**Background**

A toy company wants a wind-up robot that walks across a table and throws sparks as it goes, for gift shops and toy chains. Children from five years wind it, pose its arms and watch it from the front. It runs without batteries.

**Goals**

- One full winding carries it at least 0.5 m over a smooth, level table and keeps it going for at least 30 s.
- It stays upright by itself from full wind until it stops.
- It throws sparks while it walks. They can be seen from the front, and no finger can reach the place where they start.
- Both arms can be turned by hand and stay where they are set. Neither can foul the winding key while that turns.

**Constraints**

- Height at most 190 mm and width at most 110 mm, over everything that sticks out.
- Mass at most 130 g.
- EN 71-1 applies. No gap under or in the winding key may admit a 5 mm rod.
- The key withstands 0.34 N m in either direction.
- Use is indoors and dry. It mates with nothing outside itself.
- Volume is 200,000 a year. Factory cost, unboxed, is to stay under 2.80 euros.

The maker is a general toy firm. It has die casting, woodworking, a press shop, injection and blow moulding, printing and assembly lines. Within reach are suppliers of rubber parts, springs, turned and milled parts, gears, headed wire parts, plating, sheet cutting, small motors, electronics, textiles and standard hardware.

---

**What the brief asks of the motor**

At the limit of 130 g the toy weighs 1.28 N, and one leg at a time lifts all of it. I count on 23 mm of walk per crank turn, an estimate to be tested, so 0.5 m takes 22 turns.

**Design decisions**

1. **One spring for walking and sparking.** A second motor beside the first would add its 20 mm to a toy 96 mm wide: 116 mm, over the limit. Stacked above, its spring room alone, 26 mm, would take the height from 173 to 199 mm. One spring also saves a key and a gear train, which serves the cost. The motor sits between two steel plates 19 mm apart, with a leg on either side.

2. **A small crank and a long leg.** Each leg turns on a crank pin of 2.2 mm throw, and a slot 33 mm higher slides on a fixed rod. The sole is 75 mm below the pin, so the foot travels 2 × 2.2 × 108/33 = 14.4 mm but lifts only 4.4 mm. Without the guide, that stride needs a throw of 7.2 mm. Lifting the toy would then take 1.28 × 7.2 × 5.4 = 50 N mm at the arbor, against 15 N mm now.

3. **Standing on one foot.** The soles begin 12 mm from the middle, so on a plain foot the toy would fall inward. Soles widened past the middle would collide whenever the feet come level. Instead each foot has a prong at toe and heel that bears on the floor up to 6.8 mm past the middle. When the feet are level they are 14.4 mm apart fore and aft, more than a prong's 5.5 mm width. When they are abreast, one is lifted over the other, by about 1 mm as I estimate it.

4. **Straight crankshaft, separate cranks.** A bent shaft would not pass through plain bearing holes. Two zinc cranks are pressed on after the motor is shut. Flats on the same side of both shaft ends set them half a turn apart.

5. **Spring against load.** The strip is 0.2 × 7 mm and about 1,020 mm long. At 1,440 MPa it gives 1,440 × 7 × 0.2²/6 = 67 N mm, falling by about 6 N mm a turn. Legs and flint need 15 + 10 N mm. With friction I allow 32 N mm as the end of the walk. That leaves (67 − 32)/6 = 5.8 turns, or 31 crank turns through the 54:10 gear.

6. **Sparks that face the child.** A disc on a cross shaft would show its 1.1 mm edge. I tilt the spindle 38° forward from upright, so the 15 mm emery disc faces forward as an ellipse about 9 mm high, of which the chest opening shows the upper 6 mm. This costs a crown wheel. The train is 54:10, 48:8 and 40:8, which is 162:1.

7. **The flint lies on by weight.** It rubs 5.4 mm from the axis. With friction at 0.6, a flint spring of 0.2 N would take 0.2 × 0.6 × 5.4 × 162 = 105 N mm at the arbor, more than the mainspring has. A hinged arm of 1.5 mm steel presses with about 0.02 N and takes 10 N mm.

8. **Holding the speed.** Ungoverned, the spring would run down in about a second by my estimate. A rubbing brake takes as much torque from a weak spring as from a full one. A ten-tooth star wheel that rocks a weighted pawl brakes with the square of the speed. I expect 46 crank rpm at full wind and 37 at mid-run. The pawl's bob is 9 mm across and sits 17.5 mm from the pivot, which gives the pawl an inertia of 180 g mm². An 8.5 mm bob at 15.5 mm would give 128 g mm² and let the crank run √(180/128) = 1.19 times as fast. At full wind the brake takes 67 − 32 = 35 N mm. If legs, flint and friction took nothing, it would get all 67, and the crank would reach 46 × √(67/35) = 64 rpm. With the smaller bob that would be 76 rpm, at which I expect the toy to fall backward.

9. **Key and ratchet.** The key's wings start less than 2 mm from the shell and their holes are 4.2 mm, so a 5 mm rod finds no way in. Two pawls on a spring-steel disc drive the main wheel. Forced backward with 0.34 N m on a full spring, each carries (340 + 67)/(2 × 6.5) = 31 N. The left arm swings beside the shell where the key turns, so a lug on the shell stops it short of the key. The child raises that arm to wind.

10. **A shell open to the front.** A tin chest plate closes it and hangs on two bent tabs of the motor frame. A third tab holds the shell's back. One 2 mm rod carries both arms and pins the head, so the body needs no screws. A clear red sheet behind the chest opening is meant to keep fingers out.

**How the pieces are made**

- Shell and head: HIPS, injection moulded, walls 1.2 and 1.1 mm, drafted.
- Arms and legs: PP, moulded as hollow forms open to one side, with walls mostly 1 mm thick. PP grips the rod at the shoulders and runs on the crank pins without a bush.
- Chest plate and face: 0.2 mm tinned steel, stamped. Window: 0.4 mm PET, die-cut.
- Frame, cover plate and spring cage: 0.5 mm DC01, from progressive dies. Each side plate has all its bearing holes pierced at one station, which keeps the gear centres true.
- Flat wheels: stamped with bore and teeth in one die. The crown wheel's teeth are turned up in one stroke.
- Pinions: brass, hobbed. Two have a spigot that is staked over a wheel.
- Shafts and rods: cold-headed wire. Turning the arbor from 5 mm bar would cut away 64 % of the metal along its 3 mm end, so heading serves the cost.
- Key and cranks: die-cast zinc.
- Bought: flint 2.3 × 5 mm, emery ring, M3 washer, one 3 mm and five 2 mm push-on clips.

There are no cables or hoses.

**Order of assembly**

1. Rivet the rocking pawl to the cover plate.
2. Fit spindle, spark disc, arbor and mainspring in the cage, and bend its lugs over on the cover plate.
3. Stand crown shaft and crankshaft, each with its wheel and pinion pressed on, in their holes. Add ratchet disc, main wheel and washer.
4. Lower the frame over the shafts and bend its lugs. Fit arbor clip, star wheel and cranks.
5. Turn the flint arm in through its keyholes. Add guide rod, legs, clips and key.
6. Fit window and chest plate, bend the two tabs, and set the head with its face on top.
7. Slide the shell on from behind and bend the rear tab.
8. Press the shoulder rod's square neck into the right wall, push on the arms, wind and test.

The bearings get a drop of oil at assembly. The toy is not meant to be opened, so a worn flint ends the sparks.

**Check against the brief**

- 0.5 m per winding: to be tested; 31 × 23 mm gives 0.71 m.
- 30 s: to be tested; 31 turns at 37 rpm take 50 s.
- Upright throughout: to be tested. I expect it to fall backward somewhere above 65 crank rpm. With the flint taken out, which frees 10 N mm, the pawl should hold the crank to 46 × √(45/35) = 52 rpm at full wind. The 1 mm between passing prongs is small, and what moulding tolerances and hip play leave of it has to be worked out before release.
- Sparks: to be tested, and the weakest point. At 1,380 rpm, at full wind, the emery passes the flint at only 0.78 m/s, and at mid-run at 0.63 m/s. The heavy bob that keeps the toy upright costs sparks here: with the smaller one it would be 0.93 m/s. Doubling the gearing would double the flint's drag on the spring. If the sparks are too faint, the grit 120 emery must give way to a coarser one.
- Sparks seen from the front: met by layout, since they start 4.6 mm above the lower edge of the chest opening. Out of reach: not yet shown. They start behind the pane and between the steel plates, but whether the trapped pane withstands a pushing finger is to be tested; if not, it needs a wider hold or thicker sheet.
- Arms stay where set: to be tested; bores of 1.9 mm grip a 2 mm rod.
- Arms clear of the key: met as drawn, by 0.9 mm at the tighter stop; the left arm turns 254° between stops. An error of 0.25 mm at the lug would use that gap up, so its tolerance is still to be set. With that arm forced hard against them: to be tested.
- Height, at most 190 mm: met, 173 mm, or 175 mm with a claw at its highest. Width, at most 110 mm: met, 96 mm.
- Mass, at most 130 g: met by estimate. I budgeted 100 g, and the pieces add up to nearer 115 g.
- 5 mm rod at the key: met, with under 2 mm below the wings and 4.2 mm holes.
- Indoor, dry use: met, with all outer steel tinned or plated.
- 0.34 N m on the key: to be tested both ways. Other EN 71-1 tests: to be done.
- Cost: not costed. The single spring, headed shafts, stamped wheels and screwless body serve it, but pieces and assembly must still be priced at 200,000 a year against the 2.80 euros.

design.py (build123d, millimetres) builds the pieces and their assembly, and ends with product, the parts list, where each made piece names the folder of its shop programs. Its other words: bodies: what moves as one, the first standing still; joins: how the copies of a body hold; joints: a tree, each at 0 in the pose drawn; holds_by: the pair that keeps a setting, or hand, or load; stops: copies that meet at the end of a range; loops: pins that close a linkage; couples: gears, screws, belts and cables; followers: pushed along until they touch; springs: their two ends; order: each copy with the way it comes from, and how far; show: about six seconds of the product at work; along: threaded on before the wire is fixed; pushed: stays until it is moved on; bends: pressed aside as the other moves; yearly: how many are made in a year; spec: the ratings, loads, sizes and flows of such a product; turn: leaves its place by turning; balances: it walks, flies, swims or balances. Part 1 of 2:

FILE: design.py
"""Clockwork sparking walking robot. The robot faces -y; its own left, with the key, is +x."""
from functools import cache
from math import acos, asin, atan2, cos, degrees, hypot, pi, radians, sin, sqrt, tan

from build123d import *


# Shell
WALL, DRAFT = 1.2, 1
TORSO_W = 72.5
FRONT = -21.5
BACK, BACK_TOP, BACK_KNEE_Z = 24, 13, 100  # the back slopes in toward the neck
BOTTOM_Z, HEM_Z, WAIST_Z, CHEST_Z, TOP_Z = 57.5, 68, 89, 131, 135
HEM_TILT, WAIST_DENT = 10, 4
STRIP_END = 5
LEG_SLOT_X, LEG_SLOT_END = (11.3, 27.5), 21
KEY_SLOT_W, KEY_SEAT_D = 5.9, 3.7
SEAT_RIB_T, SEAT_RIB_Z, STRIP_RIB_X = 1, (HEM_Z, 127), 26
# Head
HEAD_WALL, HEAD_W, BROW_W, HEAD_TOP_Z = 1.1, 35, 32, 168
VISOR_Y, CHIN_Y, CHEEK_Y, FACE_Y = -14.5, -14, -9, -2
VISOR_T, VISOR_ROOT_Z, CHIN_Z, CHEEK_W, CHEEK_R = 1.8, 164.5, 138, 34.4, 1.2
FACE_W, FUNNEL_W, FACE_Z = 20.5, 24.5, (139.5, 160.5)
EAR_Y, EAR_Z, EAR_STEPS = 2, 152, ((17.5, 2.2), (13.5, 4.7))  # each step: across, and proud of the head
FIN_L, FIN_TIP_L, EAR_SPAN = 21.5, 15, 47
FIN_T, EAR_DISH_D = 2, 11
STUDS, STUD_PITCH, STUD_D, STUD_H, STUD_Y = 5, 5.1, 3, 2, -7
STRAP_W, STRAP_EYE = 6, 4
# Tinplate
TIN_T, TIN_R, TIN_W, TIN_LIP = 0.2, 0.8, 69, 2
DENT_X = 22
WINDOW_W, WINDOW_H, WINDOW_R, WINDOW_Z = 33, 21, 3, 114
BEAD_W, BEAD_H, BEAD_LIP = 2.7, 0.5, 0.4
PANE_W, PANE_Z, PANE_T = 41, (95, 130), 0.4
DIMPLE_W, DIMPLE_L, LOW_DIMPLE_L, DIMPLE_H = 5.5, 6.2, 5.2, 0.4
FACE_FIELD_W, FACE_WING_H = 24, 6
# Arms
SHOULDER = (1, 120.5)
ARM_X, UPPER_ARM, FOREARM = 37.8, 31, 26
SHOULDER_D, ELBOW_D, CLAW_D, CLAW_BORE, CLAW_GAP, CLAW_TURN = 24, 16, 21.5, 10, 5, 10
ARM_WALL, ARM_T, BAR_T, CLAW_T, BAR_W, CAP_STEP, CAP_H = 1, 5.5, 4, 6.2, 10, 2.5, (2.4, 1.5)
HUB_D, HUB_OUT, HUB_BORE, HUB_DEPTH = 5, 1.1, 1.9, 7
GROOVES_AT, GROOVE_W, GROOVE_D, HUB_BEAD_D, ROD_POINT_L, ROD_POINT_D = (1.5, 3.5), 0.8, 1.7, 1.81, 0.8, 1.2
NECK_W, NECK_D, NECK_LEAD, ROD_COLLAR_D = 2.8, 3.7, 0.5, 4  # the rod's square neck, across its flats and its corners
STOP_R, STOP_T, STOP_IN, STOP_RIB_T, STOP_RIB_ANGLE, LEFT_ARM_LIMITS = 8.5, 1.3, 2, 0.9, 27, (-21, -275)
LEFT_ARM_POSE, RIGHT_ARM_POSE = -22, -25
# Legs
LEG_WALL, SOLE_WALL, LEG_DRAFT, SPLAY = 1, 1.2, 0.6, 0.5
LEG_X, FOOT_X = (12, 25), (28, 33)
FOOT_L, FOOT_H, SOLE_T, SOLE_LIP, TOE_Y, HEEL_Y = 52, 20, 1.8, 0.6, -17.5, 21
ANKLE_Y, KNEE, THIGH_Y, THIGH_Z = (-10, 14), (-13, 41), (-12, 16), (64, 70)
NOTCH_X, NOTCH_Z = 15.7, 11.5
PRONG_W, PRONG_H, PRONG_TIP, PRONG_DROOP = 5.5, 2.7, -9.3, 0.25
ANKLE_BOSS_D, ANKLE_BOSS_H = 14, 2
RUNGS, RUNG_PITCH, RUNG_L, RUNG_W, RUNG_H, RUNG_Z = 10, 3, 11, 1.5, 0.7, 40
BLADE_W, BLADE_T, BLADE_RIB_T, BLADE_RIB_H, GUIDE_SLOT_L, PIN_BOSS_D, HIP_PLAY, PIN_HOLE = 7.5, 1.4, 1, 5, 8, 5.6, 0.2, 2.2
# Wheels
MODULE, PRESSURE_ANGLE, SHIFT, BACKLASH = 0.5, 20, 0.3, 0.1
MAIN_TEETH, CRANK_PINION_TEETH, WHEEL_TEETH, CROWN_TEETH, PINION_TEETH = 54, 10, 48, 40, 8
WHEEL_T, WHEEL_HOLES, CROWN_HOLES, MAIN_HOLES = 0.5, (5, 6, 6.8), (5, 4.5, 5.7), (8, 3, 10)  # lightening holes: how many, across, and how far out
CRANK_PINION_BORE, CRANK_SPIGOT_D = 2.55, 4
PINION_L, PINION_BORE, SPIGOT_D = 2.7, 2, 3
SPARK_PINION_L, SPARK_PINION_BORE = 4, 1.55
STAKE_LIP, STAKE_H = 0.3, 0.35
CROWN_BEND_R, CROWN_TOOTH_W = 0.4, 0.9
MAIN_T, MAIN_X, CRANK_WHEEL_X, CROWN_X = 0.8, 8.05, 5.4, 4.1
# Shafts. A pinion slides up to its seat, where only the crests of a straight knurl bite, on a tenth of its bore; knurls are drawn plain at their crests
WIRE_D, BEARING_D, WIRE_CHAMFER, END_PLAY, SLIP, BITE, TIGHT = 2, 2.1, 0.2, 0.1, 0.05, 0.1, 0.05
PIVOT_D, PIVOT_HOLE, PIVOT_L, CROWN_BODY_D = 1.5, 1.6, 1.5, 2.5
JOURNAL_D, JOURNAL_HOLE, CRANK_BODY_D, FLAT_DEPTH = 2.5, 2.6, 3, 0.4
CRANK, THROW, CRANK_POSE = (-2, 75), 2.2, 225
CRANK_X, CRANK_HUB_D, CRANK_HUB_L, CRANK_WEB_D, CRANK_WEB_T, CRANK_SEAT_L, CRANK_PIN_D, PIN_DRAFT, PIN_END = 10.2, 4.8, 2, 5.2, 2, 3.2, 2.9, 0.5, 27.5
GUIDE, COLLAR_D, COLLAR_L, ROD_HOLE = (CRANK[0], 108), 3.4, 0.6, 2.4
ARBOR_ANGLE, CROWN_ANGLE = 52, -10
RETAINER_D, ARBOR_CLIP_D, RETAINER_H, RETAINER_T = 6, 10, 0.8, 0.25
ARBOR_D, ARBOR_HOLE, CORE_D, SQUARE, ARBOR_END = 3, 3.1, 5, 3.2, 42.5
SLOT_W, SLOT_AT, SLOT_END, SAW_D, NOSE_R, NOSE_CUTTER_D = 0.4, 1.5, -0.8, 12, 1, 4
RATCHET_D, RATCHET_T, RATCHET_X, RATCHET_HOLE = 21, 0.25, 7.7, 3.1
PAWL_R, PAWL_W, PAWL_ARC, PAWL_SLIT, PAWL_BEND_R, PAWL_RISE, PAWL_TIP = 6.5, 4, 100, 0.6, 1, 45, 0.8
CLICKS, CLICK_L, CLICK_W, CLICK_FACE, CLICK_ANGLE = 8, 2.2, 4.6, 1.5, -5
KEY_W, KEY_H, KEY_T, KEY_R, KEY_X, KEY_NECK, KEY_HOLE_D, KEY_HUB_D, KEY_HUB_L = 19, 12.5, 1.3, (2.5, 4.5), 36.4, 1.1, 4.2, 5.4, 7.3
SPRING_T, SPRING_W, SPRING_X, SPRING_STRAIN = 0.2, 7, -9.2, 0.007
SPRING_HOOK_R, SPRING_LEAD, SPRING_PITCH, SPRING_HALF_TURNS, SPRING_TAIL = 1.15, 0.4, 0.44, 43, 3.1
# Governor, outside the cover plate
STAR_TEETH, STAR_R, STAR_ROOT_R, GOVERNOR_T, GOVERNOR_X = 10, 6.3, 4, 1, -11.15
ROCKER_AT, ROCKER_ANGLE, ROCKER_POSE, PALLET_R, PALLET_SPAN, PALLET_FACE, PALLET_BACK = 9, 225, 0, 5.4, 45, 45, 12
BOB_AT, BOB_D, BOB_ANGLE, TAIL_W = 17.5, 9, 209, 2.4
STUD_HEAD_D, STUD_HEAD_H, STUD_JOURNAL_L, STUD_STAKE_D = 3.5, 0.5, 1.3, 2.2
# Motor frame
SHEET_T, SHEET_R, FRAME_X = 0.5, 0.4, 9.5
FLOOR_Z, SHELF_Z, ROOF_Z = 60.5, 98, 125
FRAME_FRONT, NOSE_Z, ROOF_Y = -13, 103, (-11, 10)
FRAME_BACK = [(18, 68), (22.3, 81), (12.5, 103)]
LIGHTENING = [[(-10, 64.5), (1.5, 64.5), (-1.5, 69.5), (-7, 72), (-8, 80), (-10, 80)], [(-10, 85), (-3, 87), (3, 92), (4, 101), (-5, 103), (-10, 100)],
              [(2.5, 104.5), (9, 104.5), (8.5, 114), (2.5, 114)], [(-8, 112), (-1, 112), (-2.5, 121.5), (-8, 121.5)]]
SIGHT_HOLES, SIGHT_HOLE_D = ((5, 79), (14.5, 82.5)), 6
FLARE_L, FLARE_H, FLARE_ANGLE = 7, 3, 45
TAB_W, TAB_L, LOW_TAB_L, LUG_W, LUG_L, LUG_R, SLOT_PLAY = 4, 4.5, 2.6, 3, 2, 0.3, 0.2
FLOOR_LUGS_Y = (-16, 17)
OIL_SLOT_W, OIL_SLOT_L, TONGUE_W = 12, 34, 6
CAGE_WINDOWS, CAGE_WINDOW_D = ((5, 6), (6.5, -5), (-6.5, -3)), 5.5
CAGE_X, CAGE_R, CAGE_HOLE, GUARD_W, GUARD_ANGLES, EAR_W, EAR_SLIT = -1.9, 12.5, 5.4, 8, (-45, 75, 195), 4.5, 0.6
# Spark unit
SPINDLE_X, SPINDLE_TILT, DISC_AT = 0.9, 38, 41
DISC_D, DISC_T, DISC_COLLAR, EMERY_T, EMERY_BORE = 15, 0.8, 0.6, 0.3, 6
PINION_AT, UPPER_EAR_AT, SPINDLE_FOOT = 8.3, 38.5, 6.5
FLINT_D, FLINT_L, FLINT_HOLE, FLINT_OUT, FLINT_SEAT = 2.3, 5, 2.25, 3.2, (1, 5.3)
FLINT_ARM_T, FLINT_ARM_L, FLINT_ARM_SLOPE, FLINT_HEAD_W, FLINT_HEAD_L, FLINT_NECK_W = 1.5, 19, 24, 17, (4, 8), 3.5
TRUNNION_W, TRUNNION_HOLE, KEYHOLE_LIFT = 3, 3.55, 30


def step(start, length, angle):
    """The point that lies at a length and an angle from another."""
    return start[0] + length * cos(radians(angle)), start[1] + length * sin(radians(angle))


def pitch_radius(teeth):
    return MODULE * teeth / 2


ARBOR = step(CRANK, pitch_radius(MAIN_TEETH + CRANK_PINION_TEETH), ARBOR_ANGLE)
CROWN = step(CRANK, pitch_radius(WHEEL_TEETH + PINION_TEETH), CROWN_ANGLE)
ROCKER = step(CROWN, ROCKER_AT, ROCKER_ANGLE)
SPINDLE_ANGLE = 90 + SPINDLE_TILT
CROWN_IN_CAGE = Vector(CROWN[0] - ARBOR[0], CROWN[1] - ARBOR[1]).rotate(Axis.Z, -SPINDLE_ANGLE)
MAIN_POSE = 180 + ARBOR_ANGLE % (360 / MAIN_TEETH)
FLINT_FOOT = step(step(CROWN, DISC_AT, SPINDLE_ANGLE), FLINT_SEAT[1], SPINDLE_TILT)
FLINT_LIFT = FLINT_D / 2 * sin(radians(SPINDLE_TILT - FLINT_ARM_SLOPE))  # a new flint stands on its edge until it has bedded in
FLINT_BASE = step(FLINT_FOOT, FLINT_LIFT, SPINDLE_ANGLE)
FLINT_PIVOT = step(step(FLINT_BASE, FLINT_OUT + FLINT_ARM_T / 2, 90 + FLINT_ARM_SLOPE), FLINT_ARM_L, FLINT_ARM_SLOPE)
PIN_START = CRANK_X + CRANK_HUB_L + CRANK_WEB_T
SHOULDER_WALL_X = TORSO_W / 2 - (SHOULDER[0] - FRONT) * tan(radians(DRAFT))
STRAP_X = (HEAD_W - HEAD_WALL) / 2
STRIP_SLOPE = (TOP_Z - CHEST_Z) / (STRIP_END - FRONT)
DENT_SLOPE = WAIST_DENT / (TIN_W / 2 - DENT_X)


def hem_y(z):
    """The chest plate's face where it leans back below the hem."""
    return FRONT + (HEM_Z - z) * tan(radians(HEM_TILT))


def strip_z(y):
    """The top of the chest plate's shoulder strip."""
    return CHEST_Z + (y - FRONT) * STRIP_SLOPE


def across(points, half_width, mode=Mode.ADD, radius=0):
    """Extrudes a side outline (y, z) to both sides of the middle."""
    with BuildSketch(Plane.YZ) as side:
        Polygon(*points, align=None)
        if radius:
            fillet(side.vertices(), radius)
    return extrude(side.sketch, half_width, both=True, mode=mode)


def facing_front(y):
    """A sketch plane at depth y with x and z as its axes; its normal points to the front."""
    return Plane.XZ.offset(-y)


# ---------------------------------------------------------------- shell and head

def shell_rim():
    """The front edge of the side walls, from the floor up."""
    return [(hem_y(BOTTOM_Z), BOTTOM_Z), (FRONT, HEM_Z), (FRONT + WAIST_DENT, WAIST_Z), (FRONT, CHEST_Z), (STRIP_END, TOP_Z)]


@cache
def shell_form(inset):
    """The drafted tub of the torso: its outside, or with an inset its room."""
    top = TOP_Z + (STRIP_END - FRONT) * tan(radians(DRAFT))
    with BuildPart() as tub:
        with BuildSketch(facing_front(FRONT)):
            with Locations((0, (BOTTOM_Z + top) / 2)):
                Rectangle(TORSO_W - 2 * inset, top - BOTTOM_Z - 2 * inset)
        extrude(amount=FRONT - BACK, taper=DRAFT)
        across([(FRONT, 0), (BACK - inset, 0), (BACK - inset, BACK_KNEE_Z), (BACK_TOP - inset, TOP_Z), (BACK_TOP - inset, top), (FRONT, top)], TORSO_W, Mode.INTERSECT)
        back = [e for e in tub.edges() if e.center().Y > BACK_TOP - 2 * WALL and abs(e.center().X) > TORSO_W / 3 and abs(e.tangent_at().Z) > 0.5]
        floor = [e for e in tub.edges() if e.center().Z < BOTTOM_Z + 2 * WALL and e.center().Y > FRONT + 1]
        fillet(back + floor, 0.5 if inset else WALL)
    return tub.part


def neck_hole():
    """The square hole in the shell's right wall that keeps the shoulder rod from turning with the arms"""
    with BuildSketch(Plane.YZ.offset(-TORSO_W / 2)) as hole:
        with Locations(SHOULDER):
            Circle((NECK_D - BITE) / 2)
            Rectangle(NECK_W - BITE, NECK_W - BITE, mode=Mode.INTERSECT)
    return hole.sketch


def make_shell():
    with BuildPart() as shell:
        add(shell_form(0))
        add(shell_form(WALL), mode=Mode.SUBTRACT)
        # The top is open under the tin strip
        with BuildSketch(Plane.XY.offset(CHEST_Z - WALL)):
            mouth, narrowing = TORSO_W / 2 - WALL, (STRIP_END - FRONT) * tan(radians(DRAFT))
            Polygon((-mouth, FRONT), (mouth, FRONT), (mouth - narrowing, STRIP_END), (narrowing - mouth, STRIP_END), align=None)
        extrude(amount=10, mode=Mode.SUBTRACT)
        across([*shell_rim(), (STRIP_END, HEAD_TOP_Z), (2 * FRONT, HEAD_TOP_Z), (2 * FRONT, 0), (hem_y(BOTTOM_Z), 0)], TORSO_W, Mode.SUBTRACT)
        # Ribs on which the chest plate seats
        with BuildPart(mode=Mode.PRIVATE) as ribs:
            for z in SEAT_RIB_Z:
                seat = FRONT + TIN_T + 0.05 + (WAIST_DENT * (CHEST_Z - z + SEAT_RIB_T) / (CHEST_Z - WAIST_Z) if z > WAIST_Z else 0.1)
                with BuildSketch(facing_front(seat)):
                    with Locations((-TORSO_W / 2, z), (TORSO_W / 2, z)):
                        Rectangle(4 * WALL, SEAT_RIB_T)
                extrude(amount=seat - BACK, taper=-DRAFT / 2)
            with BuildSketch(facing_front(STRIP_END - 2)):
                with Locations((-STRIP_RIB_X, TOP_Z - 3), (STRIP_RIB_X, TOP_Z - 3)):
                    Rectangle(SEAT_RIB_T, 4.4)
            extrude(amount=-BACK, taper=-DRAFT / 2)
            add(shell_form(WALL / 2), mode=Mode.INTERSECT)
        add(ribs.part)
        # Slots for the legs and the arbor, open to the front; the end of the arbor's slot backs it against a push on the key
        with BuildSketch(facing_front(FRONT)):
            with Locations(*[(side * sum(LEG_SLOT_X) / 2, BOTTOM_Z) for side in (-1, 1)]):
                Rectangle(LEG_SLOT_X[1] - LEG_SLOT_X[0] + 0.6, 6 * WALL)
        extrude(amount=FRONT - LEG_SLOT_END, taper=DRAFT / 2, mode=Mode.SUBTRACT)
        with BuildSketch(Plane.YZ.offset(TORSO_W / 2)):
            with Locations(ARBOR):
                Circle(KEY_SEAT_D / 2)
            with Locations((FRONT - KEY_SLOT_W, ARBOR[1])):
                Circle(KEY_SLOT_W / 2)
            make_hull()
        extrude(amount=-2 * WALL, mode=Mode.SUBTRACT)
        # Slot for the frame's rear tab
        with BuildSketch(facing_front(BACK)):
            with Locations((0, FLOOR_Z + SHEET_T - 0.1)):
                Rectangle(TAB_W + 2 * SLOT_PLAY, 1)
        extrude(amount=2 * WALL, mode=Mode.SUBTRACT)
        with BuildSketch(Plane.YZ):
            with Locations(SHOULDER):
                Circle(BEARING_D / 2)
        extrude(amount=TORSO_W, both=True, mode=Mode.SUBTRACT)
        extrude(neck_hole(), 2 * WALL, mode=Mode.SUBTRACT)
        # A lug inside the left shoulder's disc stops that arm short of the turning key, both ways
        with BuildSketch(Plane.YZ.offset(SHOULDER_WALL_X - WALL / 2)):
            clear = degrees(asin((STOP_T + STOP_RIB_T) / 2 / STOP_R))
            start, end = LEFT_ARM_LIMITS[0] + STOP_RIB_ANGLE - 90 + clear, LEFT_ARM_LIMITS[1] - STOP_RIB_ANGLE + 270 - clear
            middle = step(SHOULDER, STOP_R * cos(radians(end - start) / 2), (start + end) / 2)
            SlotCenterPoint(middle, step(SHOULDER, STOP_R, end), STOP_T + 0.05)
        extrude(amount=ARM_X + STOP_IN - SHOULDER_WALL_X + WALL / 2, taper=DRAFT / 2)
    return shell.part


def head_seat():
    """The underside of the head, which lies on the tin strip and on the shell."""
    return [(2 * FRONT, strip_z(2 * FRONT) + 0.05), (STRIP_END, TOP_Z + 0.05), (2 * BACK, TOP_Z + 0.05)]


@cache
def head_skin():
    """The head before it is hollowed: visor, chin, the cheeks round the face, ears and studs."""
    half, brow, face = HEAD_W / 2, BROW_W / 2, FACE_W / 2
    with BuildPart() as head:
        with BuildSketch(Plane.XY.offset(CHEST_Z)) as plan:
            Polygon((-brow, VISOR_Y), (brow, VISOR_Y), (half, FACE_Y - 4), (half, BACK_TOP), (-half, BACK_TOP), (-half, FACE_Y - 4), align=None)
            fillet(plan.vertices().group_by(Axis.Y)[1], 20)
        extrude(amount=HEAD_TOP_Z - CHEST_Z)
        across([(VISOR_Y, HEAD_TOP_Z), (BACK_TOP - 0.6, HEAD_TOP_Z), (BACK_TOP, CHEST_Z), (VISOR_Y, CHEST_Z)], HEAD_W, Mode.INTERSECT)
        fillet([e for e in head.edges().group_by(Axis.Z)[-1]], VISOR_T - 0.3)
        # Side outline: the visor and the chin stand out from the cheeks
        across([(VISOR_Y - 1, HEAD_TOP_Z - VISOR_T), (VISOR_Y, HEAD_TOP_Z - VISOR_T), (CHEEK_Y, VISOR_ROOT_Z + 0.8), (CHEEK_Y, CHIN_Z + 0.7),
                (CHIN_Y + 0.6, CHIN_Z), (CHIN_Y, CHIN_Z - 0.7), (CHIN_Y, CHEST_Z), (VISOR_Y - 1, CHEST_Z)], HEAD_W, Mode.SUBTRACT)
        fillet([e for e in head.edges().filter_by(Plane.XZ) if abs(e.center().Y - CHIN_Y) < 0.01 and abs(e.center().X) > face], 0.5)
        # Funnel and face opening
        with BuildSketch(facing_front(CHEEK_Y)):
            with Locations((0, CHIN_Z + 0.7)):
                Rectangle(FUNNEL_W, VISOR_ROOT_Z - CHIN_Z + 0.1, align=(Align.CENTER, Align.MIN))
        with BuildSketch(facing_front(FACE_Y - HEAD_WALL)):
            with Locations((0, FACE_Z[0])):
                Rectangle(FACE_W, VISOR_ROOT_Z - FACE_Z[0], align=(Align.CENTER, Align.MIN))
        loft(ruled=True, mode=Mode.SUBTRACT)
        with BuildSketch(facing_front(FACE_Y - HEAD_WALL)):
            with Locations((0, sum(FACE_Z) / 2)):
                Rectangle(FACE_W, FACE_Z[1] - FACE_Z[0])
        extrude(amount=-HEAD_WALL - 1, taper=3 * DRAFT, mode=Mode.SUBTRACT)
        # The cheeks' edges are blended
        with BuildPart(mode=Mode.SUBTRACT):
            with BuildSketch(Plane.XY.offset(CHIN_Z + 0.7)):
                with Locations((0, CHEEK_Y)):
                    Rectangle(2 * HEAD_W, CHEEK_R, align=(Align.CENTER, Align.MIN))
                    RectangleRounded(CHEEK_W, 4 * CHEEK_R, CHEEK_R, align=(Align.CENTER, Align.MIN), mode=Mode.SUBTRACT)
            extrude(amount=VISOR_ROOT_Z - CHIN_Z + 0.1)
        # Each ear is two stepped discs with an upright fin across them
        for side in (-1, 1):
            ear = Plane((side * half, EAR_Y, EAR_Z), x_dir=(0, 1, 0), z_dir=(side, 0, 0))
            for d, proud in EAR_STEPS:
                with BuildPart() as disc:
                    with BuildSketch(ear.offset(-HEAD_WALL / 2)):
                        Circle(d / 2)
                    extrude(amount=proud + HEAD_WALL / 2, taper=2 * DRAFT)
                    fillet(disc.edges().filter_by(GeomType.CIRCLE).sort_by(Axis((0, 0, 0), ear.z_dir))[-1], 0.4)
            with BuildSketch(ear.offset(EAR_STEPS[-1][1])):
                Circle(EAR_DISH_D / 2)
            extrude(amount=-EAR_STEPS[-1][1], taper=2 * DRAFT, mode=Mode.SUBTRACT)
            for at, length, t in ((-HEAD_WALL / 2, FIN_L + HEAD_WALL / 2, FIN_T), (EAR_SPAN / 2 - half, FIN_TIP_L, 0.75 * FIN_T)):
                with BuildSketch(ear.offset(at)):
                    RectangleRounded(t, length, 0.3 * t)
            loft(ruled=True)
        with BuildSketch(Plane.XY.offset(HEAD_TOP_Z)):
            with Locations((0, STUD_Y)), GridLocations(STUD_PITCH, 0, STUDS, 1):
                Circle(STUD_D / 2)
        extrude(amount=STUD_H, taper=8)
        fillet(head.edges().group_by(Axis.Z)[-1], 0.7)
        across([*head_seat(), (2 * BACK, 0), (2 * FRONT, 0)], HEAD_W, Mode.SUBTRACT)
    return head.part


@cache
def head_room():
    """The hollow of the head, drawn from below"""
    half, face = HEAD_W / 2 - HEAD_WALL, FACE_W / 2 + 1.2
    with BuildPart() as room:
        with BuildSketch(Plane.XY.offset(CHEST_Z - 1)):
            right = [(face, FACE_Y - 0.3), (FUNNEL_W / 2 + 0.7, CHEEK_Y + 1), (half - 0.4, CHEEK_Y + 1), (half, FACE_Y - 3), (half, BACK_TOP - HEAD_WALL)]
            Polygon(*right, *[(-x, y) for x, y in right[::-1]], align=None)
        extrude(amount=HEAD_TOP_Z - HEAD_WALL - CHEST_Z + 1, taper=DRAFT * 0.6)
        with BuildSketch(Plane.XY.offset(CHEST_Z - 1)):
            with Locations((0, CHIN_Y + HEAD_WALL)):
                Rectangle(BROW_W - 2 * HEAD_WALL, FACE_Y - CHIN_Y, align=(Align.CENTER, Align.MIN))
        extrude(amount=CHIN_Z - HEAD_WALL - CHEST_Z + 1, taper=DRAFT)
    return room.part


def make_head():
    with BuildPart() as head:
        add(head_skin())
        add(head_room(), mode=Mode.SUBTRACT)
        # Two straps reach down through the tin strip, and the shoulder rod pins them
        with BuildSketch(Plane.XY.offset(TOP_Z)):
            with Locations((-STRAP_X, SHOULDER[0]), (STRAP_X, SHOULDER[0])):
                Rectangle(HEAD_WALL, STRAP_W)
        extrude(amount=SHOULDER[1] - STRAP_EYE - TOP_Z, taper=DRAFT * 0.52)
        with BuildSketch(Plane.YZ):
            with Locations(SHOULDER):
                Circle(PIN_HOLE / 2)
        extrude(amount=HEAD_W, both=True, mode=Mode.SUBTRACT)
    return head.part


# ---------------------------------------------------------------- tinplate

TIN_BOTTOM, TIN_END = BOTTOM_Z + WALL + 0.15, STRIP_END - 0.1
BLANK_BOTTOM = TIN_BOTTOM - TIN_LIP + TIN_R / 2


def dimple_planes():
    """The plate's face under each tab, with y running the way the tab is bent."""
    upper = Plane((0, FRONT, SHELF_Z + SHEET_T / 2), x_dir=(-1, 0, 0), z_dir=(0, -1, 0))
    z = FLOOR_Z + SHEET_T / 2
    lower = Plane((0, hem_y(z), z), x_dir=(1, 0, 0), z_dir=(0, -cos(radians(HEM_TILT)), -sin(radians(HEM_TILT))))
    return upper, lower


def window_outline(margin):
    RectangleRounded(WINDOW_W + 2 * margin, WINDOW_H + 2 * margin, WINDOW_R + margin)


@cache
def chest_form(depth, turned_in):
    """All that lies behind the chest plate's face (depth 0) or behind its back (depth TIN_T)."""
    low, far = TIN_BOTTOM + depth if turned_in else BLANK_BOTTOM - 1, STRIP_END + 5
    with BuildPart() as form:
        with BuildSketch(Plane.YZ) as side:
            Polygon((hem_y(low) + depth, low), (far, low), (far, strip_z(far) - depth), (FRONT + depth, strip_z(FRONT + depth) - depth), (FRONT + depth, HEM_Z), align=None)
            fillet([v for v in side.vertices() if v.X < 0 and abs(v.Y - HEM_Z) > 1], TIN_R - depth)
        extrude(amount=TORSO_W / 2, both=True)
        # The edges follow the shell's waist, while the middle stays flat
        for side in (-1, 1):
            with BuildSketch(Plane.YZ.offset(side * TORSO_W / 2)):
                y = FRONT + depth * hypot(1, DENT_SLOPE)
                Polygon((y - 0.1, HEM_Z + 0.5), (y + DENT_SLOPE * (TORSO_W / 2 - DENT_X), WAIST_Z), (y - 0.1, CHEST_Z - 1), align=None)
            extrude(amount=TORSO_W / 2, dir=(-side, -DENT_SLOPE, 0), mode=Mode.SUBTRACT)
        # A bead round the window, and a dimple under each tab
        shrink = depth * tan(radians(22.5))
        with BuildSketch(facing_front(FRONT + depth)):
            with Locations((0, WINDOW_Z)):
                window_outline(BEAD_W - shrink)
        extrude(amount=BEAD_H, taper=45)
        with BuildSketch(facing_front(FRONT + depth)):
            with Locations((0, WINDOW_Z)):
                window_outline(BEAD_LIP + shrink)
        extrude(amount=BEAD_H + 0.1, taper=-45, mode=Mode.SUBTRACT)
        for plane, length, behind in zip(dimple_planes(), (DIMPLE_L, LOW_DIMPLE_L), (1, 5)):
            with BuildSketch(plane.offset(-depth - DIMPLE_H)) as floor:
                with Locations((0, -behind - shrink)):
                    Rectangle(DIMPLE_W + 2 * shrink, length + behind + 2 * shrink, align=(Align.CENTER, Align.MIN))
                fillet(floor.vertices().group_by(Axis.Y)[-1], DIMPLE_W / 2 - 0.2 + shrink)
                fillet(floor.vertices().group_by(Axis.Y)[0], 0.4 + shrink)
            extrude(amount=DIMPLE_H + 0.1, taper=-45, mode=Mode.SUBTRACT)
    return form.part


def make_chest_plate(formed=True):
    """Its lower edge, which fingers reach in front of the legs, is turned in after pressing"""
    with BuildPart() as plate:
        add(chest_form(0, formed))
        add(chest_form(TIN_T, formed), mode=Mode.SUBTRACT)
        lip_end = hem_y(TIN_BOTTOM) + TIN_LIP
        across([(2 * FRONT, BLANK_BOTTOM), (lip_end, BLANK_BOTTOM), (lip_end, HEM_Z), (TIN_END, WAIST_Z), (TIN_END, HEAD_TOP_Z), (2 * FRONT, HEAD_TOP_Z)], TIN_W / 2, Mode.INTERSECT)
        with BuildSketch(facing_front(FRONT)):
            with Locations((0, WINDOW_Z)):
                window_outline(0)
            with Locations((0, SHELF_Z + SHEET_T / 2), (0, FLOOR_Z + SHEET_T / 2)):
                Rectangle(TAB_W + SLOT_PLAY, SHEET_T + SLOT_PLAY)
        extrude(amount=3, both=True, mode=Mode.SUBTRACT)
        with BuildSketch(Plane.XY.offset(CHEST_Z)):
            with Locations((-STRAP_X, SHOULDER[0]), (STRAP_X, SHOULDER[0])):
                Rectangle(HEAD_WALL + 2 * SLOT_PLAY, STRAP_W + 2 * SLOT_PLAY)
        extrude(amount=TOP_Z - CHEST_Z, mode=Mode.SUBTRACT)
    return plate.part


def make_window():
    """Lies between the chest plate and the frame, astride the upper dimple"""
    with BuildPart() as pane:
        with BuildSketch():
            with Locations((0, sum(PANE_Z) / 2)):
                RectangleRounded(PANE_W, PANE_Z[1] - PANE_Z[0], 2)
            with Locations((0, SHELF_Z + 2)):
                RectangleRounded(DIMPLE_W + 3 * DIMPLE_H, 2 * DIMPLE_L, 0.8, align=(Align.CENTER, Align.MAX), mode=Mode.SUBTRACT)
        extrude(amount=PANE_T)
    return pane.part


def edge_at(plane, x, y, bearing):
    """The root of a flange on a sheet that stands on a plane: y points out over the edge, at that bearing."""
    return Plane(plane.location * Pos(x, y) * Rot(0, 0, bearing - 90))


def bend(root, width, angle, t=SHEET_T, radius=SHEET_R, formed=True):
    """Bends the sheet on from a root, toward +z if the angle is positive, and gives the plane on which it goes on."""
    with BuildSketch(Plane(root.origin, x_dir=root.x_dir, z_dir=-root.y_dir)) as section:
        Rectangle(width, t, align=(Align.CENTER, Align.MIN))
    if not formed:
        length = radians(abs(angle)) * (radius + t / 2)
        extrude(section.sketch, -length)
        return Plane(root.location * Pos(0, length))
    height = t + radius if angle > 0 else -radius
    revolve(section.sketch, Axis(root.origin + root.z_dir * height, root.x_dir * (1 if angle > 0 else -1)), abs(angle))
    return Plane(root.location * Pos(0, 0, height) * Rot(angle, 0, 0) * Pos(0, 0, -height))


def leaf(root, width, length, t=SHEET_T, corner=0):
    """A flat run of sheet from a root, and the root at its far end."""
    with BuildSketch(root) as flat:
        Rectangle(width, length, align=(Align.CENTER, Align.MIN))
        if corner:
            fillet(flat.vertices().group_by(Axis.Y)[-1], corner)
    extrude(flat.sketch, t)
    return Plane(root.location * Pos(0, length))


def tab(root, width, through, angle, length, formed):
    """A tab that passes through a wall and is bent over on it after fitting."""
    if through > LUG_R:
        root = leaf(root, width, through - LUG_R)
    leaf(bend(root, width, angle, radius=LUG_R, formed=formed), width, length, corner=min(width / 2 - 0.3, length - 0.5))


FACE_PLATE_W = HEAD_W - 2 * HEAD_WALL - 1
FACE_PLATE_Z = (strip_z(FACE_Y) + 0.1, HEAD_TOP_Z - HEAD_WALL - 0.1)


def make_face_plate():
    """Two wings reach the back of the head and keep the face behind its opening"""
    height, flat = FACE_PLATE_Z[1] - FACE_PLATE_Z[0], FACE_PLATE_W - 2 * (SHEET_R + TIN_T)
    with BuildPart() as face:
        with BuildSketch():
            RectangleRounded(FACE_FIELD_W, height, 1)
            Rectangle(flat, FACE_WING_H)
        extrude(amount=TIN_T)
        for side in (-1, 1):
            wing = bend(edge_at(Plane.XY, side * flat / 2, 0, 90 - side * 90), FACE_WING_H, 90, TIN_T)
            leaf(wing, FACE_WING_H, BACK_TOP - HEAD_WALL - FACE_Y - 1.05, TIN_T, 1)
    return face.part


# ---------------------------------------------------------------- arms and legs

ELBOW, CLAW = (0, -UPPER_ARM), (-FOREARM, -UPPER_ARM)


@cache
def arm_form(inset):
    """The left arm on its inner face, z outward: its outside, or with an inset the pockets that core it."""
    with BuildPart() as arm:
        for centre, d, cap in (((0, 0), SHOULDER_D, CAP_H[0]), (ELBOW, ELBOW_D, CAP_H[1])):
            for radius, height in ((d / 2, ARM_T), (d / 2 - CAP_STEP, ARM_T + cap)):
                with BuildPart() as disc:
                    with BuildSketch():
                        with Locations(centre):
                            Circle(radius - inset)
                    extrude(amount=height - inset, taper=2 * DRAFT)
                    fillet(disc.edges().sort_by(Axis.Z)[-1], 0.4 if inset else 0.9)
        with BuildPart() as claw:
            with BuildSketch():
                with Locations(CLAW):
                    Circle(CLAW_D / 2 - inset)
                    Circle(CLAW_BORE / 2 + inset, mode=Mode.SUBTRACT)
                    Rectangle(CLAW_D, CLAW_GAP + 2 * inset, CLAW_TURN, align=(Align.MAX, Align.CENTER), mode=Mode.SUBTRACT)
            extrude(amount=CLAW_T - inset, taper=DRAFT)
            if not inset:
                fillet(claw.edges().group_by(Axis.Z)[-1], 1)
        with BuildSketch():
            wide, half = BAR_W / 2 + 1.5 - inset, BAR_W / 2 - inset
            Polygon((-half, -UPPER_ARM), (half, -UPPER_ARM), (wide, 0), (-wide, 0), align=None)
            with Locations(ELBOW):
                Rectangle(FOREARM - CLAW_D / 2 + 2.5, 2 * half - 1, align=(Align.MAX, Align.CENTER))
        extrude(amount=BAR_T - inset, taper=2 * DRAFT)
    return arm.part


@cache
def make_left_arm():
    with BuildPart() as arm:
        add(arm_form(0))
        add(arm_form(ARM_WALL), mode=Mode.SUBTRACT)
        with BuildSketch(Plane.XY.offset(-HUB_OUT)):
            Circle(HUB_D / 2 - 0.15)
        extrude(amount=HUB_OUT + ARM_T + CAP_H[0] - 1, taper=-DRAFT)
        # Two ribs meet the lug on the shell
        for reach, height in ((SHOULDER_D / 2, ARM_T), (SHOULDER_D / 2 - CAP_STEP, ARM_T + CAP_H[0])):
            for side in (-1, 1):
                with BuildSketch():
                    Rectangle(reach - ARM_WALL * 0.75, STOP_RIB_T, side * STOP_RIB_ANGLE - 90, align=(Align.MIN, Align.CENTER))
                extrude(amount=height - ARM_WALL / 2, taper=-DRAFT / 2)
        # The bore grips the rod, so that the arm stays where it is set. A low bead, which strips from the mould at 5 %, lies in each of the rod's grooves
        r, half = HUB_BORE / 2, GROOVE_W / 2
        beads = [corner for z in GROOVES_AT for corner in ((r, z - half), (HUB_BEAD_D / 2, z), (HUB_BEAD_D / 2, z + half - 0.1), (r, z + half))]
        turned([(r + 0.3, -HUB_OUT), (r, 0.3 - HUB_OUT), *beads, (r, HUB_DEPTH - HUB_OUT)], Mode.SUBTRACT)
    return arm.part


def make_right_arm():
    with BuildPart() as arm:
        mirror(make_left_arm(), Plane.XY)
    return arm.part


def foot_side():
    """The sloping outer face of the left foot, with its origin in the middle."""
    return Plane((sum(FOOT_X) / 2, 1, (SOLE_T + FOOT_H) / 2), x_dir=(0, 1, 0), z_dir=(FOOT_H - SOLE_T, 0, FOOT_X[1] - FOOT_X[0]))


@cache
def leg_form(inset):
    """Foot and shin of the left leg: their outside, or with an inset the channel that is open to the middle."""
    inner, toe = Plane.YZ.offset(LEG_X[0]), FOOT_L / 2 - SOLE_LIP
    with BuildPart() as leg:
        with BuildPart() as foot:
            with BuildSketch(inner):
                Polygon((-toe, SOLE_WALL - LEG_WALL), (toe, SOLE_WALL - LEG_WALL), (toe, SOLE_T), (HEEL_Y, FOOT_H), (TOE_Y, FOOT_H), (-toe, SOLE_T), align=None)
                if inset:
                    offset(amount=-inset)
                    # The prongs run on into the foot as ribs
                    with Locations((-FOOT_L / 2, 0), (FOOT_L / 2, 0)):
                        Rectangle(2 * PRONG_W, 2 * PRONG_H, mode=Mode.SUBTRACT)
            extrude(amount=FOOT_X[1], taper=LEG_DRAFT)
            split(bisect_by=foot_side().offset(-inset), keep=Keep.BOTTOM)
            fillet([e for e in foot.edges() if e.center().Z > 2 * PRONG_H and e.center().X > LEG_X[0] + 1], 0.5 if inset else 1.5)
        with BuildSketch(foot_side().offset(-inset - 0.5)):
            Circle(ANKLE_BOSS_D / 2 - inset)
        extrude(amount=ANKLE_BOSS_H + 0.5, taper=20)
        with BuildPart() as shin:
            with BuildSketch(inner):
                low, top = FOOT_H - 4, THIGH_Z[1]
                Polygon((ANKLE_Y[0] + inset, low), (ANKLE_Y[1] - inset, low), (THIGH_Y[1] - inset, top + inset), (THIGH_Y[0] + inset, top + inset), (KNEE[0] + inset, KNEE[1]), align=None)
            extrude(amount=LEG_X[1] - LEG_X[0] - inset, taper=LEG_DRAFT)
            fillet([e for e in shin.edges().group_by(Axis.X)[-1] if abs(e.tangent_at().Z) > 0.5], 0.3 if inset else 0.8)
    return leg.part


def leg_edge():
    """The left leg's inner edge (x, z) from the sole up: the notch in toe and heel, then the slope to the blade."""
    blade = LEG_X[1] - BLADE_T
    return [(LEG_X[0], -1), (LEG_X[0], PRONG_H), (NOTCH_X, PRONG_H + 0.2), (NOTCH_X, NOTCH_Z - 0.2), (LEG_X[0], NOTCH_Z), (LEG_X[0], THIGH_Z[0]), (blade, THIGH_Z[1] - 1), (blade, CHEST_Z)]


@cache
def make_left_leg():
    blade = Plane.YZ.offset(LEG_X[1] - BLADE_T)
    with BuildPart() as leg:
        add(leg_form(0))
        with BuildSketch(Plane.YZ.offset(LEG_X[0])):
            Rectangle(FOOT_L, SOLE_T, align=(Align.CENTER, Align.MIN))
        extrude(amount=FOOT_X[1] + SOLE_LIP - LEG_X[0], taper=LEG_DRAFT)
        add(leg_form(LEG_WALL), mode=Mode.SUBTRACT)
        with BuildSketch(Plane.XZ):
            Polygon(*leg_edge(), (0, CHEST_Z), (0, -1), align=None)
        extrude(amount=FOOT_L, both=True, mode=Mode.SUBTRACT)
        with BuildSketch(Plane.YZ.offset(LEG_X[1])):
            with Locations((sum(ANKLE_Y) / 2, RUNG_Z)), GridLocations(0, RUNG_PITCH, 1, RUNGS):
                Rectangle(RUNG_L, RUNG_W)
        extrude(amount=RUNG_H, taper=15)
        # The prongs carry the toy while it stands on this foot; they droop by what the hip gives, so that it doesn't rock
        for side in (-1, 1):
            for x, size, lift in ((LEG_X[0], 1, 0), (PRONG_TIP + 2.5, 0.7, -PRONG_DROOP), (PRONG_TIP + 0.7, 0.55, 0.15 - PRONG_DROOP), (PRONG_TIP, 0.3, 0.45 - PRONG_DROOP)):
                with BuildSketch(Plane.YZ.offset(x)):
                    with Locations((side * (FOOT_L - PRONG_W) / 2, lift)):
                        RectangleRounded(PRONG_W * size, PRONG_H * size, PRONG_H * size * 0.45, align=(Align.CENTER, Align.MIN))
            loft(ruled=True)
        # The blade inside the shell, with the guide slot, two ribs, and the boss that runs on the crank's pin and bears on its web
        low, top, front, back = THIGH_Z[1] - 2, GUIDE[1] + GUIDE_SLOT_L / 2 + 2.5, CRANK[0] - BLADE_W / 2, CRANK[0] + BLADE_W / 2
        with BuildSketch(blade) as outline:
            Polygon((THIGH_Y[0] + 1, low), (THIGH_Y[1] - 1, low), (THIGH_Y[1] - 1, low + 2), (back, CRANK[1] + 5), (back, top), (front, top), (front, CRANK[1] + 5), (THIGH_Y[0] + 1, low + 2), align=None)
            fillet(outline.vertices().group_by(Axis.Y)[-1], 3)
            with Locations(GUIDE):
                SlotOverall(GUIDE_SLOT_L, PIN_HOLE, rotation=90, mode=Mode.SUBTRACT)
        extrude(amount=BLADE_T)
        with BuildPart():
            root = LEG_X[1] - LEG_WALL + 0.1
            with BuildSketch(Plane.YZ.offset(root)):
                with Locations((CRANK[0], BOTTOM_Z)), GridLocations(BLADE_W - 2 * BLADE_RIB_T, 0, 2, 1):
                    Rectangle(BLADE_RIB_T, GUIDE[1] + 2 - BOTTOM_Z, align=(Align.CENTER, Align.MIN))
            extrude(amount=-BLADE_RIB_H, taper=LEG_DRAFT)
            with BuildSketch(Plane.XZ):
                Polygon((root, BOTTOM_Z), (root, GUIDE[1] + 3), (root - 2, GUIDE[1]), (root - BLADE_RIB_H, CRANK[1] + 15), (root - BLADE_RIB_H, THIGH_Z[0]), align=None)
            extrude(amount=FOOT_L, both=True, mode=Mode.INTERSECT)
        boss = PIN_START + END_PLAY
        with BuildSketch(blade):
            with Locations(CRANK):
                Circle(PIN_BOSS_D / 2)
        extrude(amount=boss - LEG_X[1] + BLADE_T, taper=LEG_DRAFT)
        with BuildSketch(Plane.YZ.offset(boss)):
            with Locations(CRANK):
                Circle((CRANK_PIN_D + HIP_PLAY) / 2)
        extrude(amount=LEG_X[1] - boss, taper=PIN_DRAFT, mode=Mode.SUBTRACT)
    return leg.part


def make_right_leg():
    with BuildPart() as leg:
        mirror(make_left_leg(), Plane.YZ)
    return leg.part


# ---------------------------------------------------------------- motor frame

FLANGE_RUN = 2 * FRAME_X - SHEET_R
FLOOR_Y = (hem_y(FLOOR_Z) + TIN_T + DIMPLE_H + 0.02, BACK - WALL)
SHELF_Y = (FRONT + TIN_T + DIMPLE_H, FRAME_FRONT - 1)
FLARE_MIDDLE = step((SHELF_Y[0] + 1, NOSE_Z), FLARE_L / 2 + 0.5, SPINDLE_TILT)


def side_plate(set_back, arbor_hole):
    """The outline (y, z) and holes that both side plates share; it ends a set-back short of floor, shelf and roof."""
    floor, shelf, roof = FLOOR_Z + set_back, SHELF_Z + set_back, ROOF_Z + SHEET_T - set_back
    with BuildSketch() as plate:
        Polygon((FLOOR_Y[0], floor), (FLOOR_Y[1], floor), (FLOOR_Y[1], floor + 2), *FRAME_BACK, (ROOF_Y[1] + 1.5, roof - 2), (ROOF_Y[1], roof - 1), (ROOF_Y[1], roof), (ROOF_Y[0], roof),
                (ROOF_Y[0], NOSE_Z + (ROOF_Y[0] - SHELF_Y[0] - 1) * tan(radians(SPINDLE_TILT))), (SHELF_Y[0] + 1, NOSE_Z), (SHELF_Y[0], NOSE_Z),
                (SHELF_Y[0], shelf), (FRAME_FRONT, shelf), (FRAME_FRONT, floor + 6), (FLOOR_Y[0], floor + 2), align=None)
        fillet([v for v in plate.vertices() if (round(v.X, 3), round(v.Y, 3)) in FRAME_BACK], 4)
        for corners in LIGHTENING:
            with BuildSketch(mode=Mode.SUBTRACT) as opening:
                Polygon(*corners, align=None)
                fillet(opening.vertices(), 0.8)
        for centre, d in ((CRANK, JOURNAL_HOLE), (ARBOR, arbor_hole), (CROWN, PIVOT_HOLE), (GUIDE, BEARING_D), (SHOULDER, ROD_HOLE), (FLINT_PIVOT, TRUNNION_HOLE)):
            with Locations(centre):
                Circle(d / 2, mode=Mode.SUBTRACT)
        # A keyhole, which the flint arm's flat trunnion passes only when the arm is raised further than the shoulder rod later allows
        with Locations(FLINT_PIVOT):
            Rectangle(FLINT_ARM_L, FLINT_ARM_T + SLOT_PLAY, FLINT_ARM_SLOPE - KEYHOLE_LIFT, align=(Align.MIN, Align.CENTER), mode=Mode.SUBTRACT)
    return plate.sketch


def flare(way):
    """A lip beside the spark disc that opens toward the window."""
    leaf(bend(edge_at(Plane.XY, *FLARE_MIDDLE, SPINDLE_ANGLE), FLARE_L, way * FLARE_ANGLE), FLARE_L, FLARE_H, corner=2)


def make_frame(formed=True):
    """The left side plate with floor, shelf and roof folded across; x is the robot's y, y its z."""
    set_back = SHEET_T + SHEET_R
    with BuildPart() as frame:
        with BuildSketch():
            add(side_plate(set_back, ARBOR_HOLE))
            # Holes through which the meshes and the ratchet are seen and oiled
            with Locations(*SIGHT_HOLES):
                Circle(SIGHT_HOLE_D / 2, mode=Mode.SUBTRACT)
        extrude(amount=SHEET_T)
        flare(1)
        middle = FRAME_X - SHEET_R
        # Floor: a slot to oil the wheels, a tab through the chest plate, one through the shell's back, two lugs for the cover plate
        width, centre = FLOOR_Y[1] - FLOOR_Y[0], sum(FLOOR_Y) / 2
        floor = bend(edge_at(Plane.XY, centre, FLOOR_Z + set_back, -90), width, -90)
        leaf(floor, width, FLANGE_RUN)
        with BuildSketch(floor):
            with Locations((0, middle)):
                SlotOverall(OIL_SLOT_L, OIL_SLOT_W)
        extrude(amount=SHEET_T, mode=Mode.SUBTRACT)
        tab(edge_at(floor, width / 2, middle, 0), TAB_W, DIMPLE_H + 0.1, HEM_TILT - 90, LOW_TAB_L, formed)
        tab(edge_at(floor, -width / 2, middle, 180), TAB_W, WALL, -90, TAB_L, formed)
        for y in FLOOR_LUGS_Y:
            tab(edge_at(floor, centre - y, FLANGE_RUN, 90), LUG_W, SHEET_T, -90, LUG_L, formed)
        # Shelf: the upper tab through the chest plate, and a lug
        width = SHELF_Y[1] - SHELF_Y[0]
        shelf = bend(edge_at(Plane.XY, sum(SHELF_Y) / 2, SHELF_Z + set_back, -90), width, -90)
        leaf(shelf, width, FLANGE_RUN)
        tab(edge_at(shelf, width / 2, middle, 0), TAB_W, LUG_R, 90, TAB_L, formed)
        tab(edge_at(shelf, 0, FLANGE_RUN, 90), LUG_W, SHEET_T, -90, LUG_L, formed)
        # Roof: a slot to reach the flint arm; its tongue holds the top of the window against the chest plate
        width = ROOF_Y[1] - ROOF_Y[0]
        roof = bend(edge_at(Plane.XY, sum(ROOF_Y) / 2, ROOF_Z - SHEET_R, 90), width, -90)
        leaf(roof, width, FLANGE_RUN)
        with BuildSketch(roof):
            with Locations((0, middle)):
                SlotOverall(width - 5, OIL_SLOT_W)
        extrude(amount=SHEET_T, mode=Mode.SUBTRACT)
        leaf(edge_at(roof, -width / 2, middle, 180), TONGUE_W, ROOF_Y[0] - SHELF_Y[0], corner=1)
        tab(edge_at(roof, 0, FLANGE_RUN, 90), LUG_W, SHEET_T, -90, LUG_L, formed)
    return frame.part


def make_cover_plate():
    with BuildPart() as cover:
        with BuildSketch():
            add(side_plate(0, JOURNAL_HOLE))
            with Locations(*[(y, FLOOR_Z) for y in FLOOR_LUGS_Y], (sum(SHELF_Y) / 2, SHELF_Z), (sum(ROOF_Y) / 2, ROOF_Z + SHEET_T)):
                Rectangle(LUG_W + SLOT_PLAY, 2 * SHEET_T + SLOT_PLAY, mode=Mode.SUBTRACT)
            with Locations(ROCKER):
                Circle(PIVOT_D / 2, mode=Mode.SUBTRACT)
            for bearing in GUARD_ANGLES:
                with Locations(Pos(*ARBOR) * Rot(0, 0, SPINDLE_ANGLE + bearing - 90) * Pos(0, CAGE_R + SHEET_R + SHEET_T / 2)):
                    Rectangle(LUG_W + SLOT_PLAY, SHEET_T + SLOT_PLAY, mode=Mode.SUBTRACT)
        extrude(amount=SHEET_T)
        flare(-1)
    return cover.part

def make_spring_cage(formed=True):
    """Parts the spring from the wheels and carries the spark spindle in two ears; x runs along the spindle. The arbor passes clear through it."""
    u, v = CROWN_IN_CAGE.X, CROWN_IN_CAGE.Y
    guard, ear, set_back = GUARD_W / 2, EAR_W / 2, SHEET_T + SHEET_R
    lower, upper = u + PINION_AT - END_PLAY - set_back, u + UPPER_EAR_AT - set_back
    hole_at = SPINDLE_X - CAGE_X - set_back
    with BuildPart() as cage:
        with BuildSketch():
            first, second, third = ([step(step((0, 0), CAGE_R, bearing), side * guard, bearing + 90) for side in (-1, 1)] for bearing in GUARD_ANGLES)
            Polygon(*first, (CAGE_R - 2, v - ear - 1), (CAGE_R, v - ear), (upper, v - ear), (upper, v + ear), (CAGE_R, v + ear), *second,
                    (lower, v + ear + 2.5), (lower - 3, v + ear + 2.5), *third, align=None)
            Circle(CAGE_HOLE / 2, mode=Mode.SUBTRACT)
            with Locations(*CAGE_WINDOWS):
                Circle(CAGE_WINDOW_D / 2, mode=Mode.SUBTRACT)
            # The lower ear is cut from this window, whose far edge stops the pinion
            with Locations((lower, v)):
                Rectangle(set_back + SPARK_PINION_L + 0.5, EAR_W + 2 * EAR_SLIT, align=(Align.MIN, Align.CENTER), mode=Mode.SUBTRACT)
        extrude(amount=SHEET_T)
        for root, hole in ((lower, PIVOT_HOLE), (upper, BEARING_D)):
            plane = bend(edge_at(Plane.XY, root, v, 0), EAR_W, 90)
            leaf(plane, EAR_W, hole_at + 1.9, corner=1.5)
            with BuildSketch(plane):
                with Locations((0, hole_at)):
                    Circle(hole / 2)
            extrude(amount=SHEET_T, mode=Mode.SUBTRACT)
        # Three guards hold the spring in; its outer end hooks round the first
        for bearing in GUARD_ANGLES:
            plane = bend(Plane(Rot(0, 0, bearing - 90) * Pos(0, CAGE_R)), GUARD_W, -90)
            tab(leaf(plane, GUARD_W, FRAME_X + CAGE_X - SHEET_R), LUG_W, SHEET_T, -90, LUG_L, formed)
    return cage.part


# ---------------------------------------------------------------- wheels and shafts

@cache
def gear_outline(teeth, shift, backlash):
    """Involute teeth, the first on the x axis."""
    pitch, alpha = pitch_radius(teeth), radians(PRESSURE_ANGLE)
    base, root, tip = pitch * cos(alpha), pitch + MODULE * (shift - 1.25), pitch + MODULE * (shift + 1)
    thickness = MODULE * (pi / 2 + 2 * shift * tan(alpha)) - backlash

    def flank(r, side):
        roll = acos(min(base / r, 1))
        return step((0, 0), r, side * degrees(thickness / (2 * pitch) + tan(alpha) - alpha - tan(roll) + roll))

    start = max(base, root)
    with BuildSketch() as tooth:
        with BuildLine():
            for side in (-1, 1):
                ThreePointArc(*[flank(r, side) for r in (start, (start + tip) / 2, tip)])
                Line((0, 0), flank(start, side))
            Line(flank(tip, -1), flank(tip, 1))
        make_face()
    with BuildSketch() as gear:
        Circle(root)
        with PolarLocations(0, teeth):
            add(tooth.sketch)
    return gear.sketch


def lighten(count, d, radius):
    with PolarLocations(radius, count, 120 / count):
        Circle(d / 2, mode=Mode.SUBTRACT)


def make_main_wheel():
    with BuildPart() as wheel:
        with BuildSketch():
            add(gear_outline(MAIN_TEETH, -SHIFT, BACKLASH))
            Circle(ARBOR_HOLE / 2, mode=Mode.SUBTRACT)
            lighten(*MAIN_HOLES)
            # Slots in which the pawls catch; the driven face lies square to a pawl's tip, which bears on its whole width
            with PolarLocations(PAWL_R, CLICKS, CLICK_ANGLE), Locations((0, -CLICK_FACE)):
                Rectangle(CLICK_W, CLICK_L, align=(Align.CENTER, Align.MIN), mode=Mode.SUBTRACT)
        extrude(amount=MAIN_T)
    return wheel.part


def make_crank_wheel():
    with BuildPart() as wheel:
        with BuildSketch():
            add(gear_outline(WHEEL_TEETH, -SHIFT, BACKLASH))
            Circle(CRANK_SPIGOT_D / 2, mode=Mode.SUBTRACT)
            lighten(*WHEEL_HOLES)
        extrude(amount=WHEEL_T)
    return wheel.part


def make_crown_wheel():
    """A star whose teeth are turned up toward -z, where they mesh with the spark pinion as a rack does."""
    root = pitch_radius(CROWN_TEETH) - WHEEL_T / 2 - CROWN_BEND_R
    height = CROWN_X - CROWN_BEND_R - SPINDLE_X - pitch_radius(PINION_TEETH) + MODULE * (1 - SHIFT)
    slope = tan(radians(PRESSURE_ANGLE))
    tip, half = MODULE * (pi / 4 - slope) - BACKLASH / 2, CROWN_TOOTH_W / 2
    with BuildPart() as tooth:
        with BuildSketch(bend(edge_at(Plane.XY, root, 0, 0), CROWN_TOOTH_W, -90, WHEEL_T, CROWN_BEND_R)):
            flank = height - (half - tip) / slope
            Polygon((-half, 0), (half, 0), (half, flank), (tip, height), (-tip, height), (-half, flank), align=None)
        extrude(amount=WHEEL_T)
    with BuildPart() as wheel:
        with BuildSketch():
            RegularPolygon(root, CROWN_TEETH, major_radius=False, rotation=180 / CROWN_TEETH)
            Circle(SPIGOT_D / 2, mode=Mode.SUBTRACT)
            lighten(*CROWN_HOLES)
        extrude(amount=WHEEL_T)
        with PolarLocations(0, CROWN_TEETH):
            add(tooth.part)
    return wheel.part


CRANK_PINION_L = FRAME_X - END_PLAY - CRANK_WHEEL_X - WHEEL_T


def staked_pinion(teeth, length, bore, spigot, formed):
    """Its spigot passes through a wheel and is staked over it."""
    stake = spigot + 2 * STAKE_LIP
    with BuildPart() as pinion:
        extrude(gear_outline(teeth, SHIFT, 0), length)
        with BuildSketch():
            Circle(spigot / 2)
        extrude(amount=-WHEEL_T)
        with BuildSketch(Plane.XY.offset(-WHEEL_T)):
            Circle(stake / 2 if formed else spigot / 2)
        extrude(amount=-STAKE_H * (1 if formed else (stake**2 - bore**2) / (spigot**2 - bore**2)))
        Cylinder(bore / 2, 4 * length, mode=Mode.SUBTRACT)
    return pinion.part


def make_crank_pinion(formed=True):
    return staked_pinion(CRANK_PINION_TEETH, CRANK_PINION_L, CRANK_PINION_BORE, CRANK_SPIGOT_D, formed)


def make_pinion(formed=True):
    return staked_pinion(PINION_TEETH, PINION_L, PINION_BORE, SPIGOT_D, formed)


def make_spark_pinion():
    with BuildPart() as pinion:
        extrude(gear_outline(PINION_TEETH, SHIFT, 0), SPARK_PINION_L)
        Cylinder(SPARK_PINION_BORE / 2, 4 * SPARK_PINION_L, mode=Mode.SUBTRACT)
    return pinion.part


def turned(profile, mode=Mode.ADD):
    """A shaft along z from its (radius, z) corners."""
    with BuildSketch(Plane.XZ) as half:
        Polygon((0, profile[0][1]), *profile, (0, profile[-1][1]), align=None)
    revolve(half.sketch, Axis.Z, mode=mode)


def stepped(start, *steps, point=(WIRE_CHAMFER, WIRE_CHAMFER)):
    """The corners of a shaft that is pointed at both ends, from its steps (diameter, end)."""
    corners, (inward, along) = [], point
    for d, end in steps:
        corners += [(d / 2, start), (d / 2, end)]
        start = end
    (r0, z0), (r1, z1) = corners[0], corners[-1]
    return [(r0 - inward, z0), (r0, z0 + along), *corners[1:-1], (r1, z1 - along), (r1 - inward, z1)]


INSIDE = FRAME_X - END_PLAY
CROWN_SEAT = (CROWN_X - STAKE_H, CROWN_X + WHEEL_T + PINION_L - 1)
SPARK_SEAT = (PINION_AT + SPARK_PINION_L / 2, PINION_AT + SPARK_PINION_L)
CRANK_SEAT = (CRANK_WHEEL_X - STAKE_H, INSIDE - 0.5)
CRANK_END = CRANK_X + CRANK_SEAT_L


def crown_shaft_profile():
    """The right pivot runs on through the cover plate and carries the star wheel."""
    return stepped(GOVERNOR_X - 0.4, (PIVOT_D, -INSIDE), (CROWN_BODY_D, CROWN_SEAT[0]), (PINION_BORE + BITE, CROWN_SEAT[1]), (PINION_BORE - SLIP, INSIDE), (PIVOT_D, INSIDE + PIVOT_L))


def make_crown_shaft():
    with BuildPart() as shaft:
        turned(crown_shaft_profile())
    return shaft.part


def spindle_profile():
    return stepped(SPINDLE_FOOT, (PIVOT_D, SPARK_SEAT[0]), (SPARK_PINION_BORE + BITE, SPARK_SEAT[1]), (WIRE_D, DISC_AT))


def make_spark_spindle():
    with BuildPart() as spindle:
        turned(spindle_profile())
    return spindle.part


ROD_END = ARM_X - HUB_OUT + HUB_DEPTH
ROD_SEAT = (-SHOULDER_WALL_X - 0.05, WALL - SHOULDER_WALL_X)
GROOVE_PLACES = [side * (ARM_X + z) for side in (-1, 1) for z in GROOVES_AT]


def shoulder_rod_profile():
    """It slides through head and motor. Only its last millimetre is pressed: a square neck sits in the shell's right wall, and a collar stops on it."""
    collar = ROD_SEAT[0] - COLLAR_L
    corners = stepped(-ROD_END, (WIRE_D, collar), (ROD_COLLAR_D, ROD_SEAT[0]), (NECK_D, ROD_SEAT[1]), (WIRE_D, ROD_END), point=((WIRE_D - ROD_POINT_D) / 2, ROD_POINT_L))
    corners[-3] = (WIRE_D / 2, ROD_SEAT[1] + NECK_LEAD)
    return corners


def make_shoulder_rod():
    with BuildPart() as rod:
        turned(shoulder_rod_profile())
        with BuildSketch(Plane.XY.offset(ROD_SEAT[0])):
            Circle(ROD_COLLAR_D / 2)
            Rectangle(NECK_W, NECK_W, mode=Mode.SUBTRACT)
        extrude(amount=ROD_SEAT[1] + NECK_LEAD - ROD_SEAT[0], mode=Mode.SUBTRACT)
        with BuildSketch(Plane.XZ):
            with Locations(*[(GROOVE_D / 2, z) for z in GROOVE_PLACES]):
                Rectangle(WIRE_D, GROOVE_W, align=(Align.MIN, Align.CENTER))
        revolve(axis=Axis.Z, mode=Mode.SUBTRACT)
    return rod.part


def crankshaft_profile():
    return stepped(-CRANK_END, (JOURNAL_D, -INSIDE), (CRANK_BODY_D, CRANK_SEAT[0]), (CRANK_PINION_BORE + BITE, CRANK_SEAT[1]), (JOURNAL_D, CRANK_END))


def flatted(d):
    """A round with one flat, toward +y."""
    Circle(d / 2)
    with Locations((0, d / 2 - FLAT_DEPTH)):
        Rectangle(d, d, align=(Align.CENTER, Align.MIN), mode=Mode.SUBTRACT)
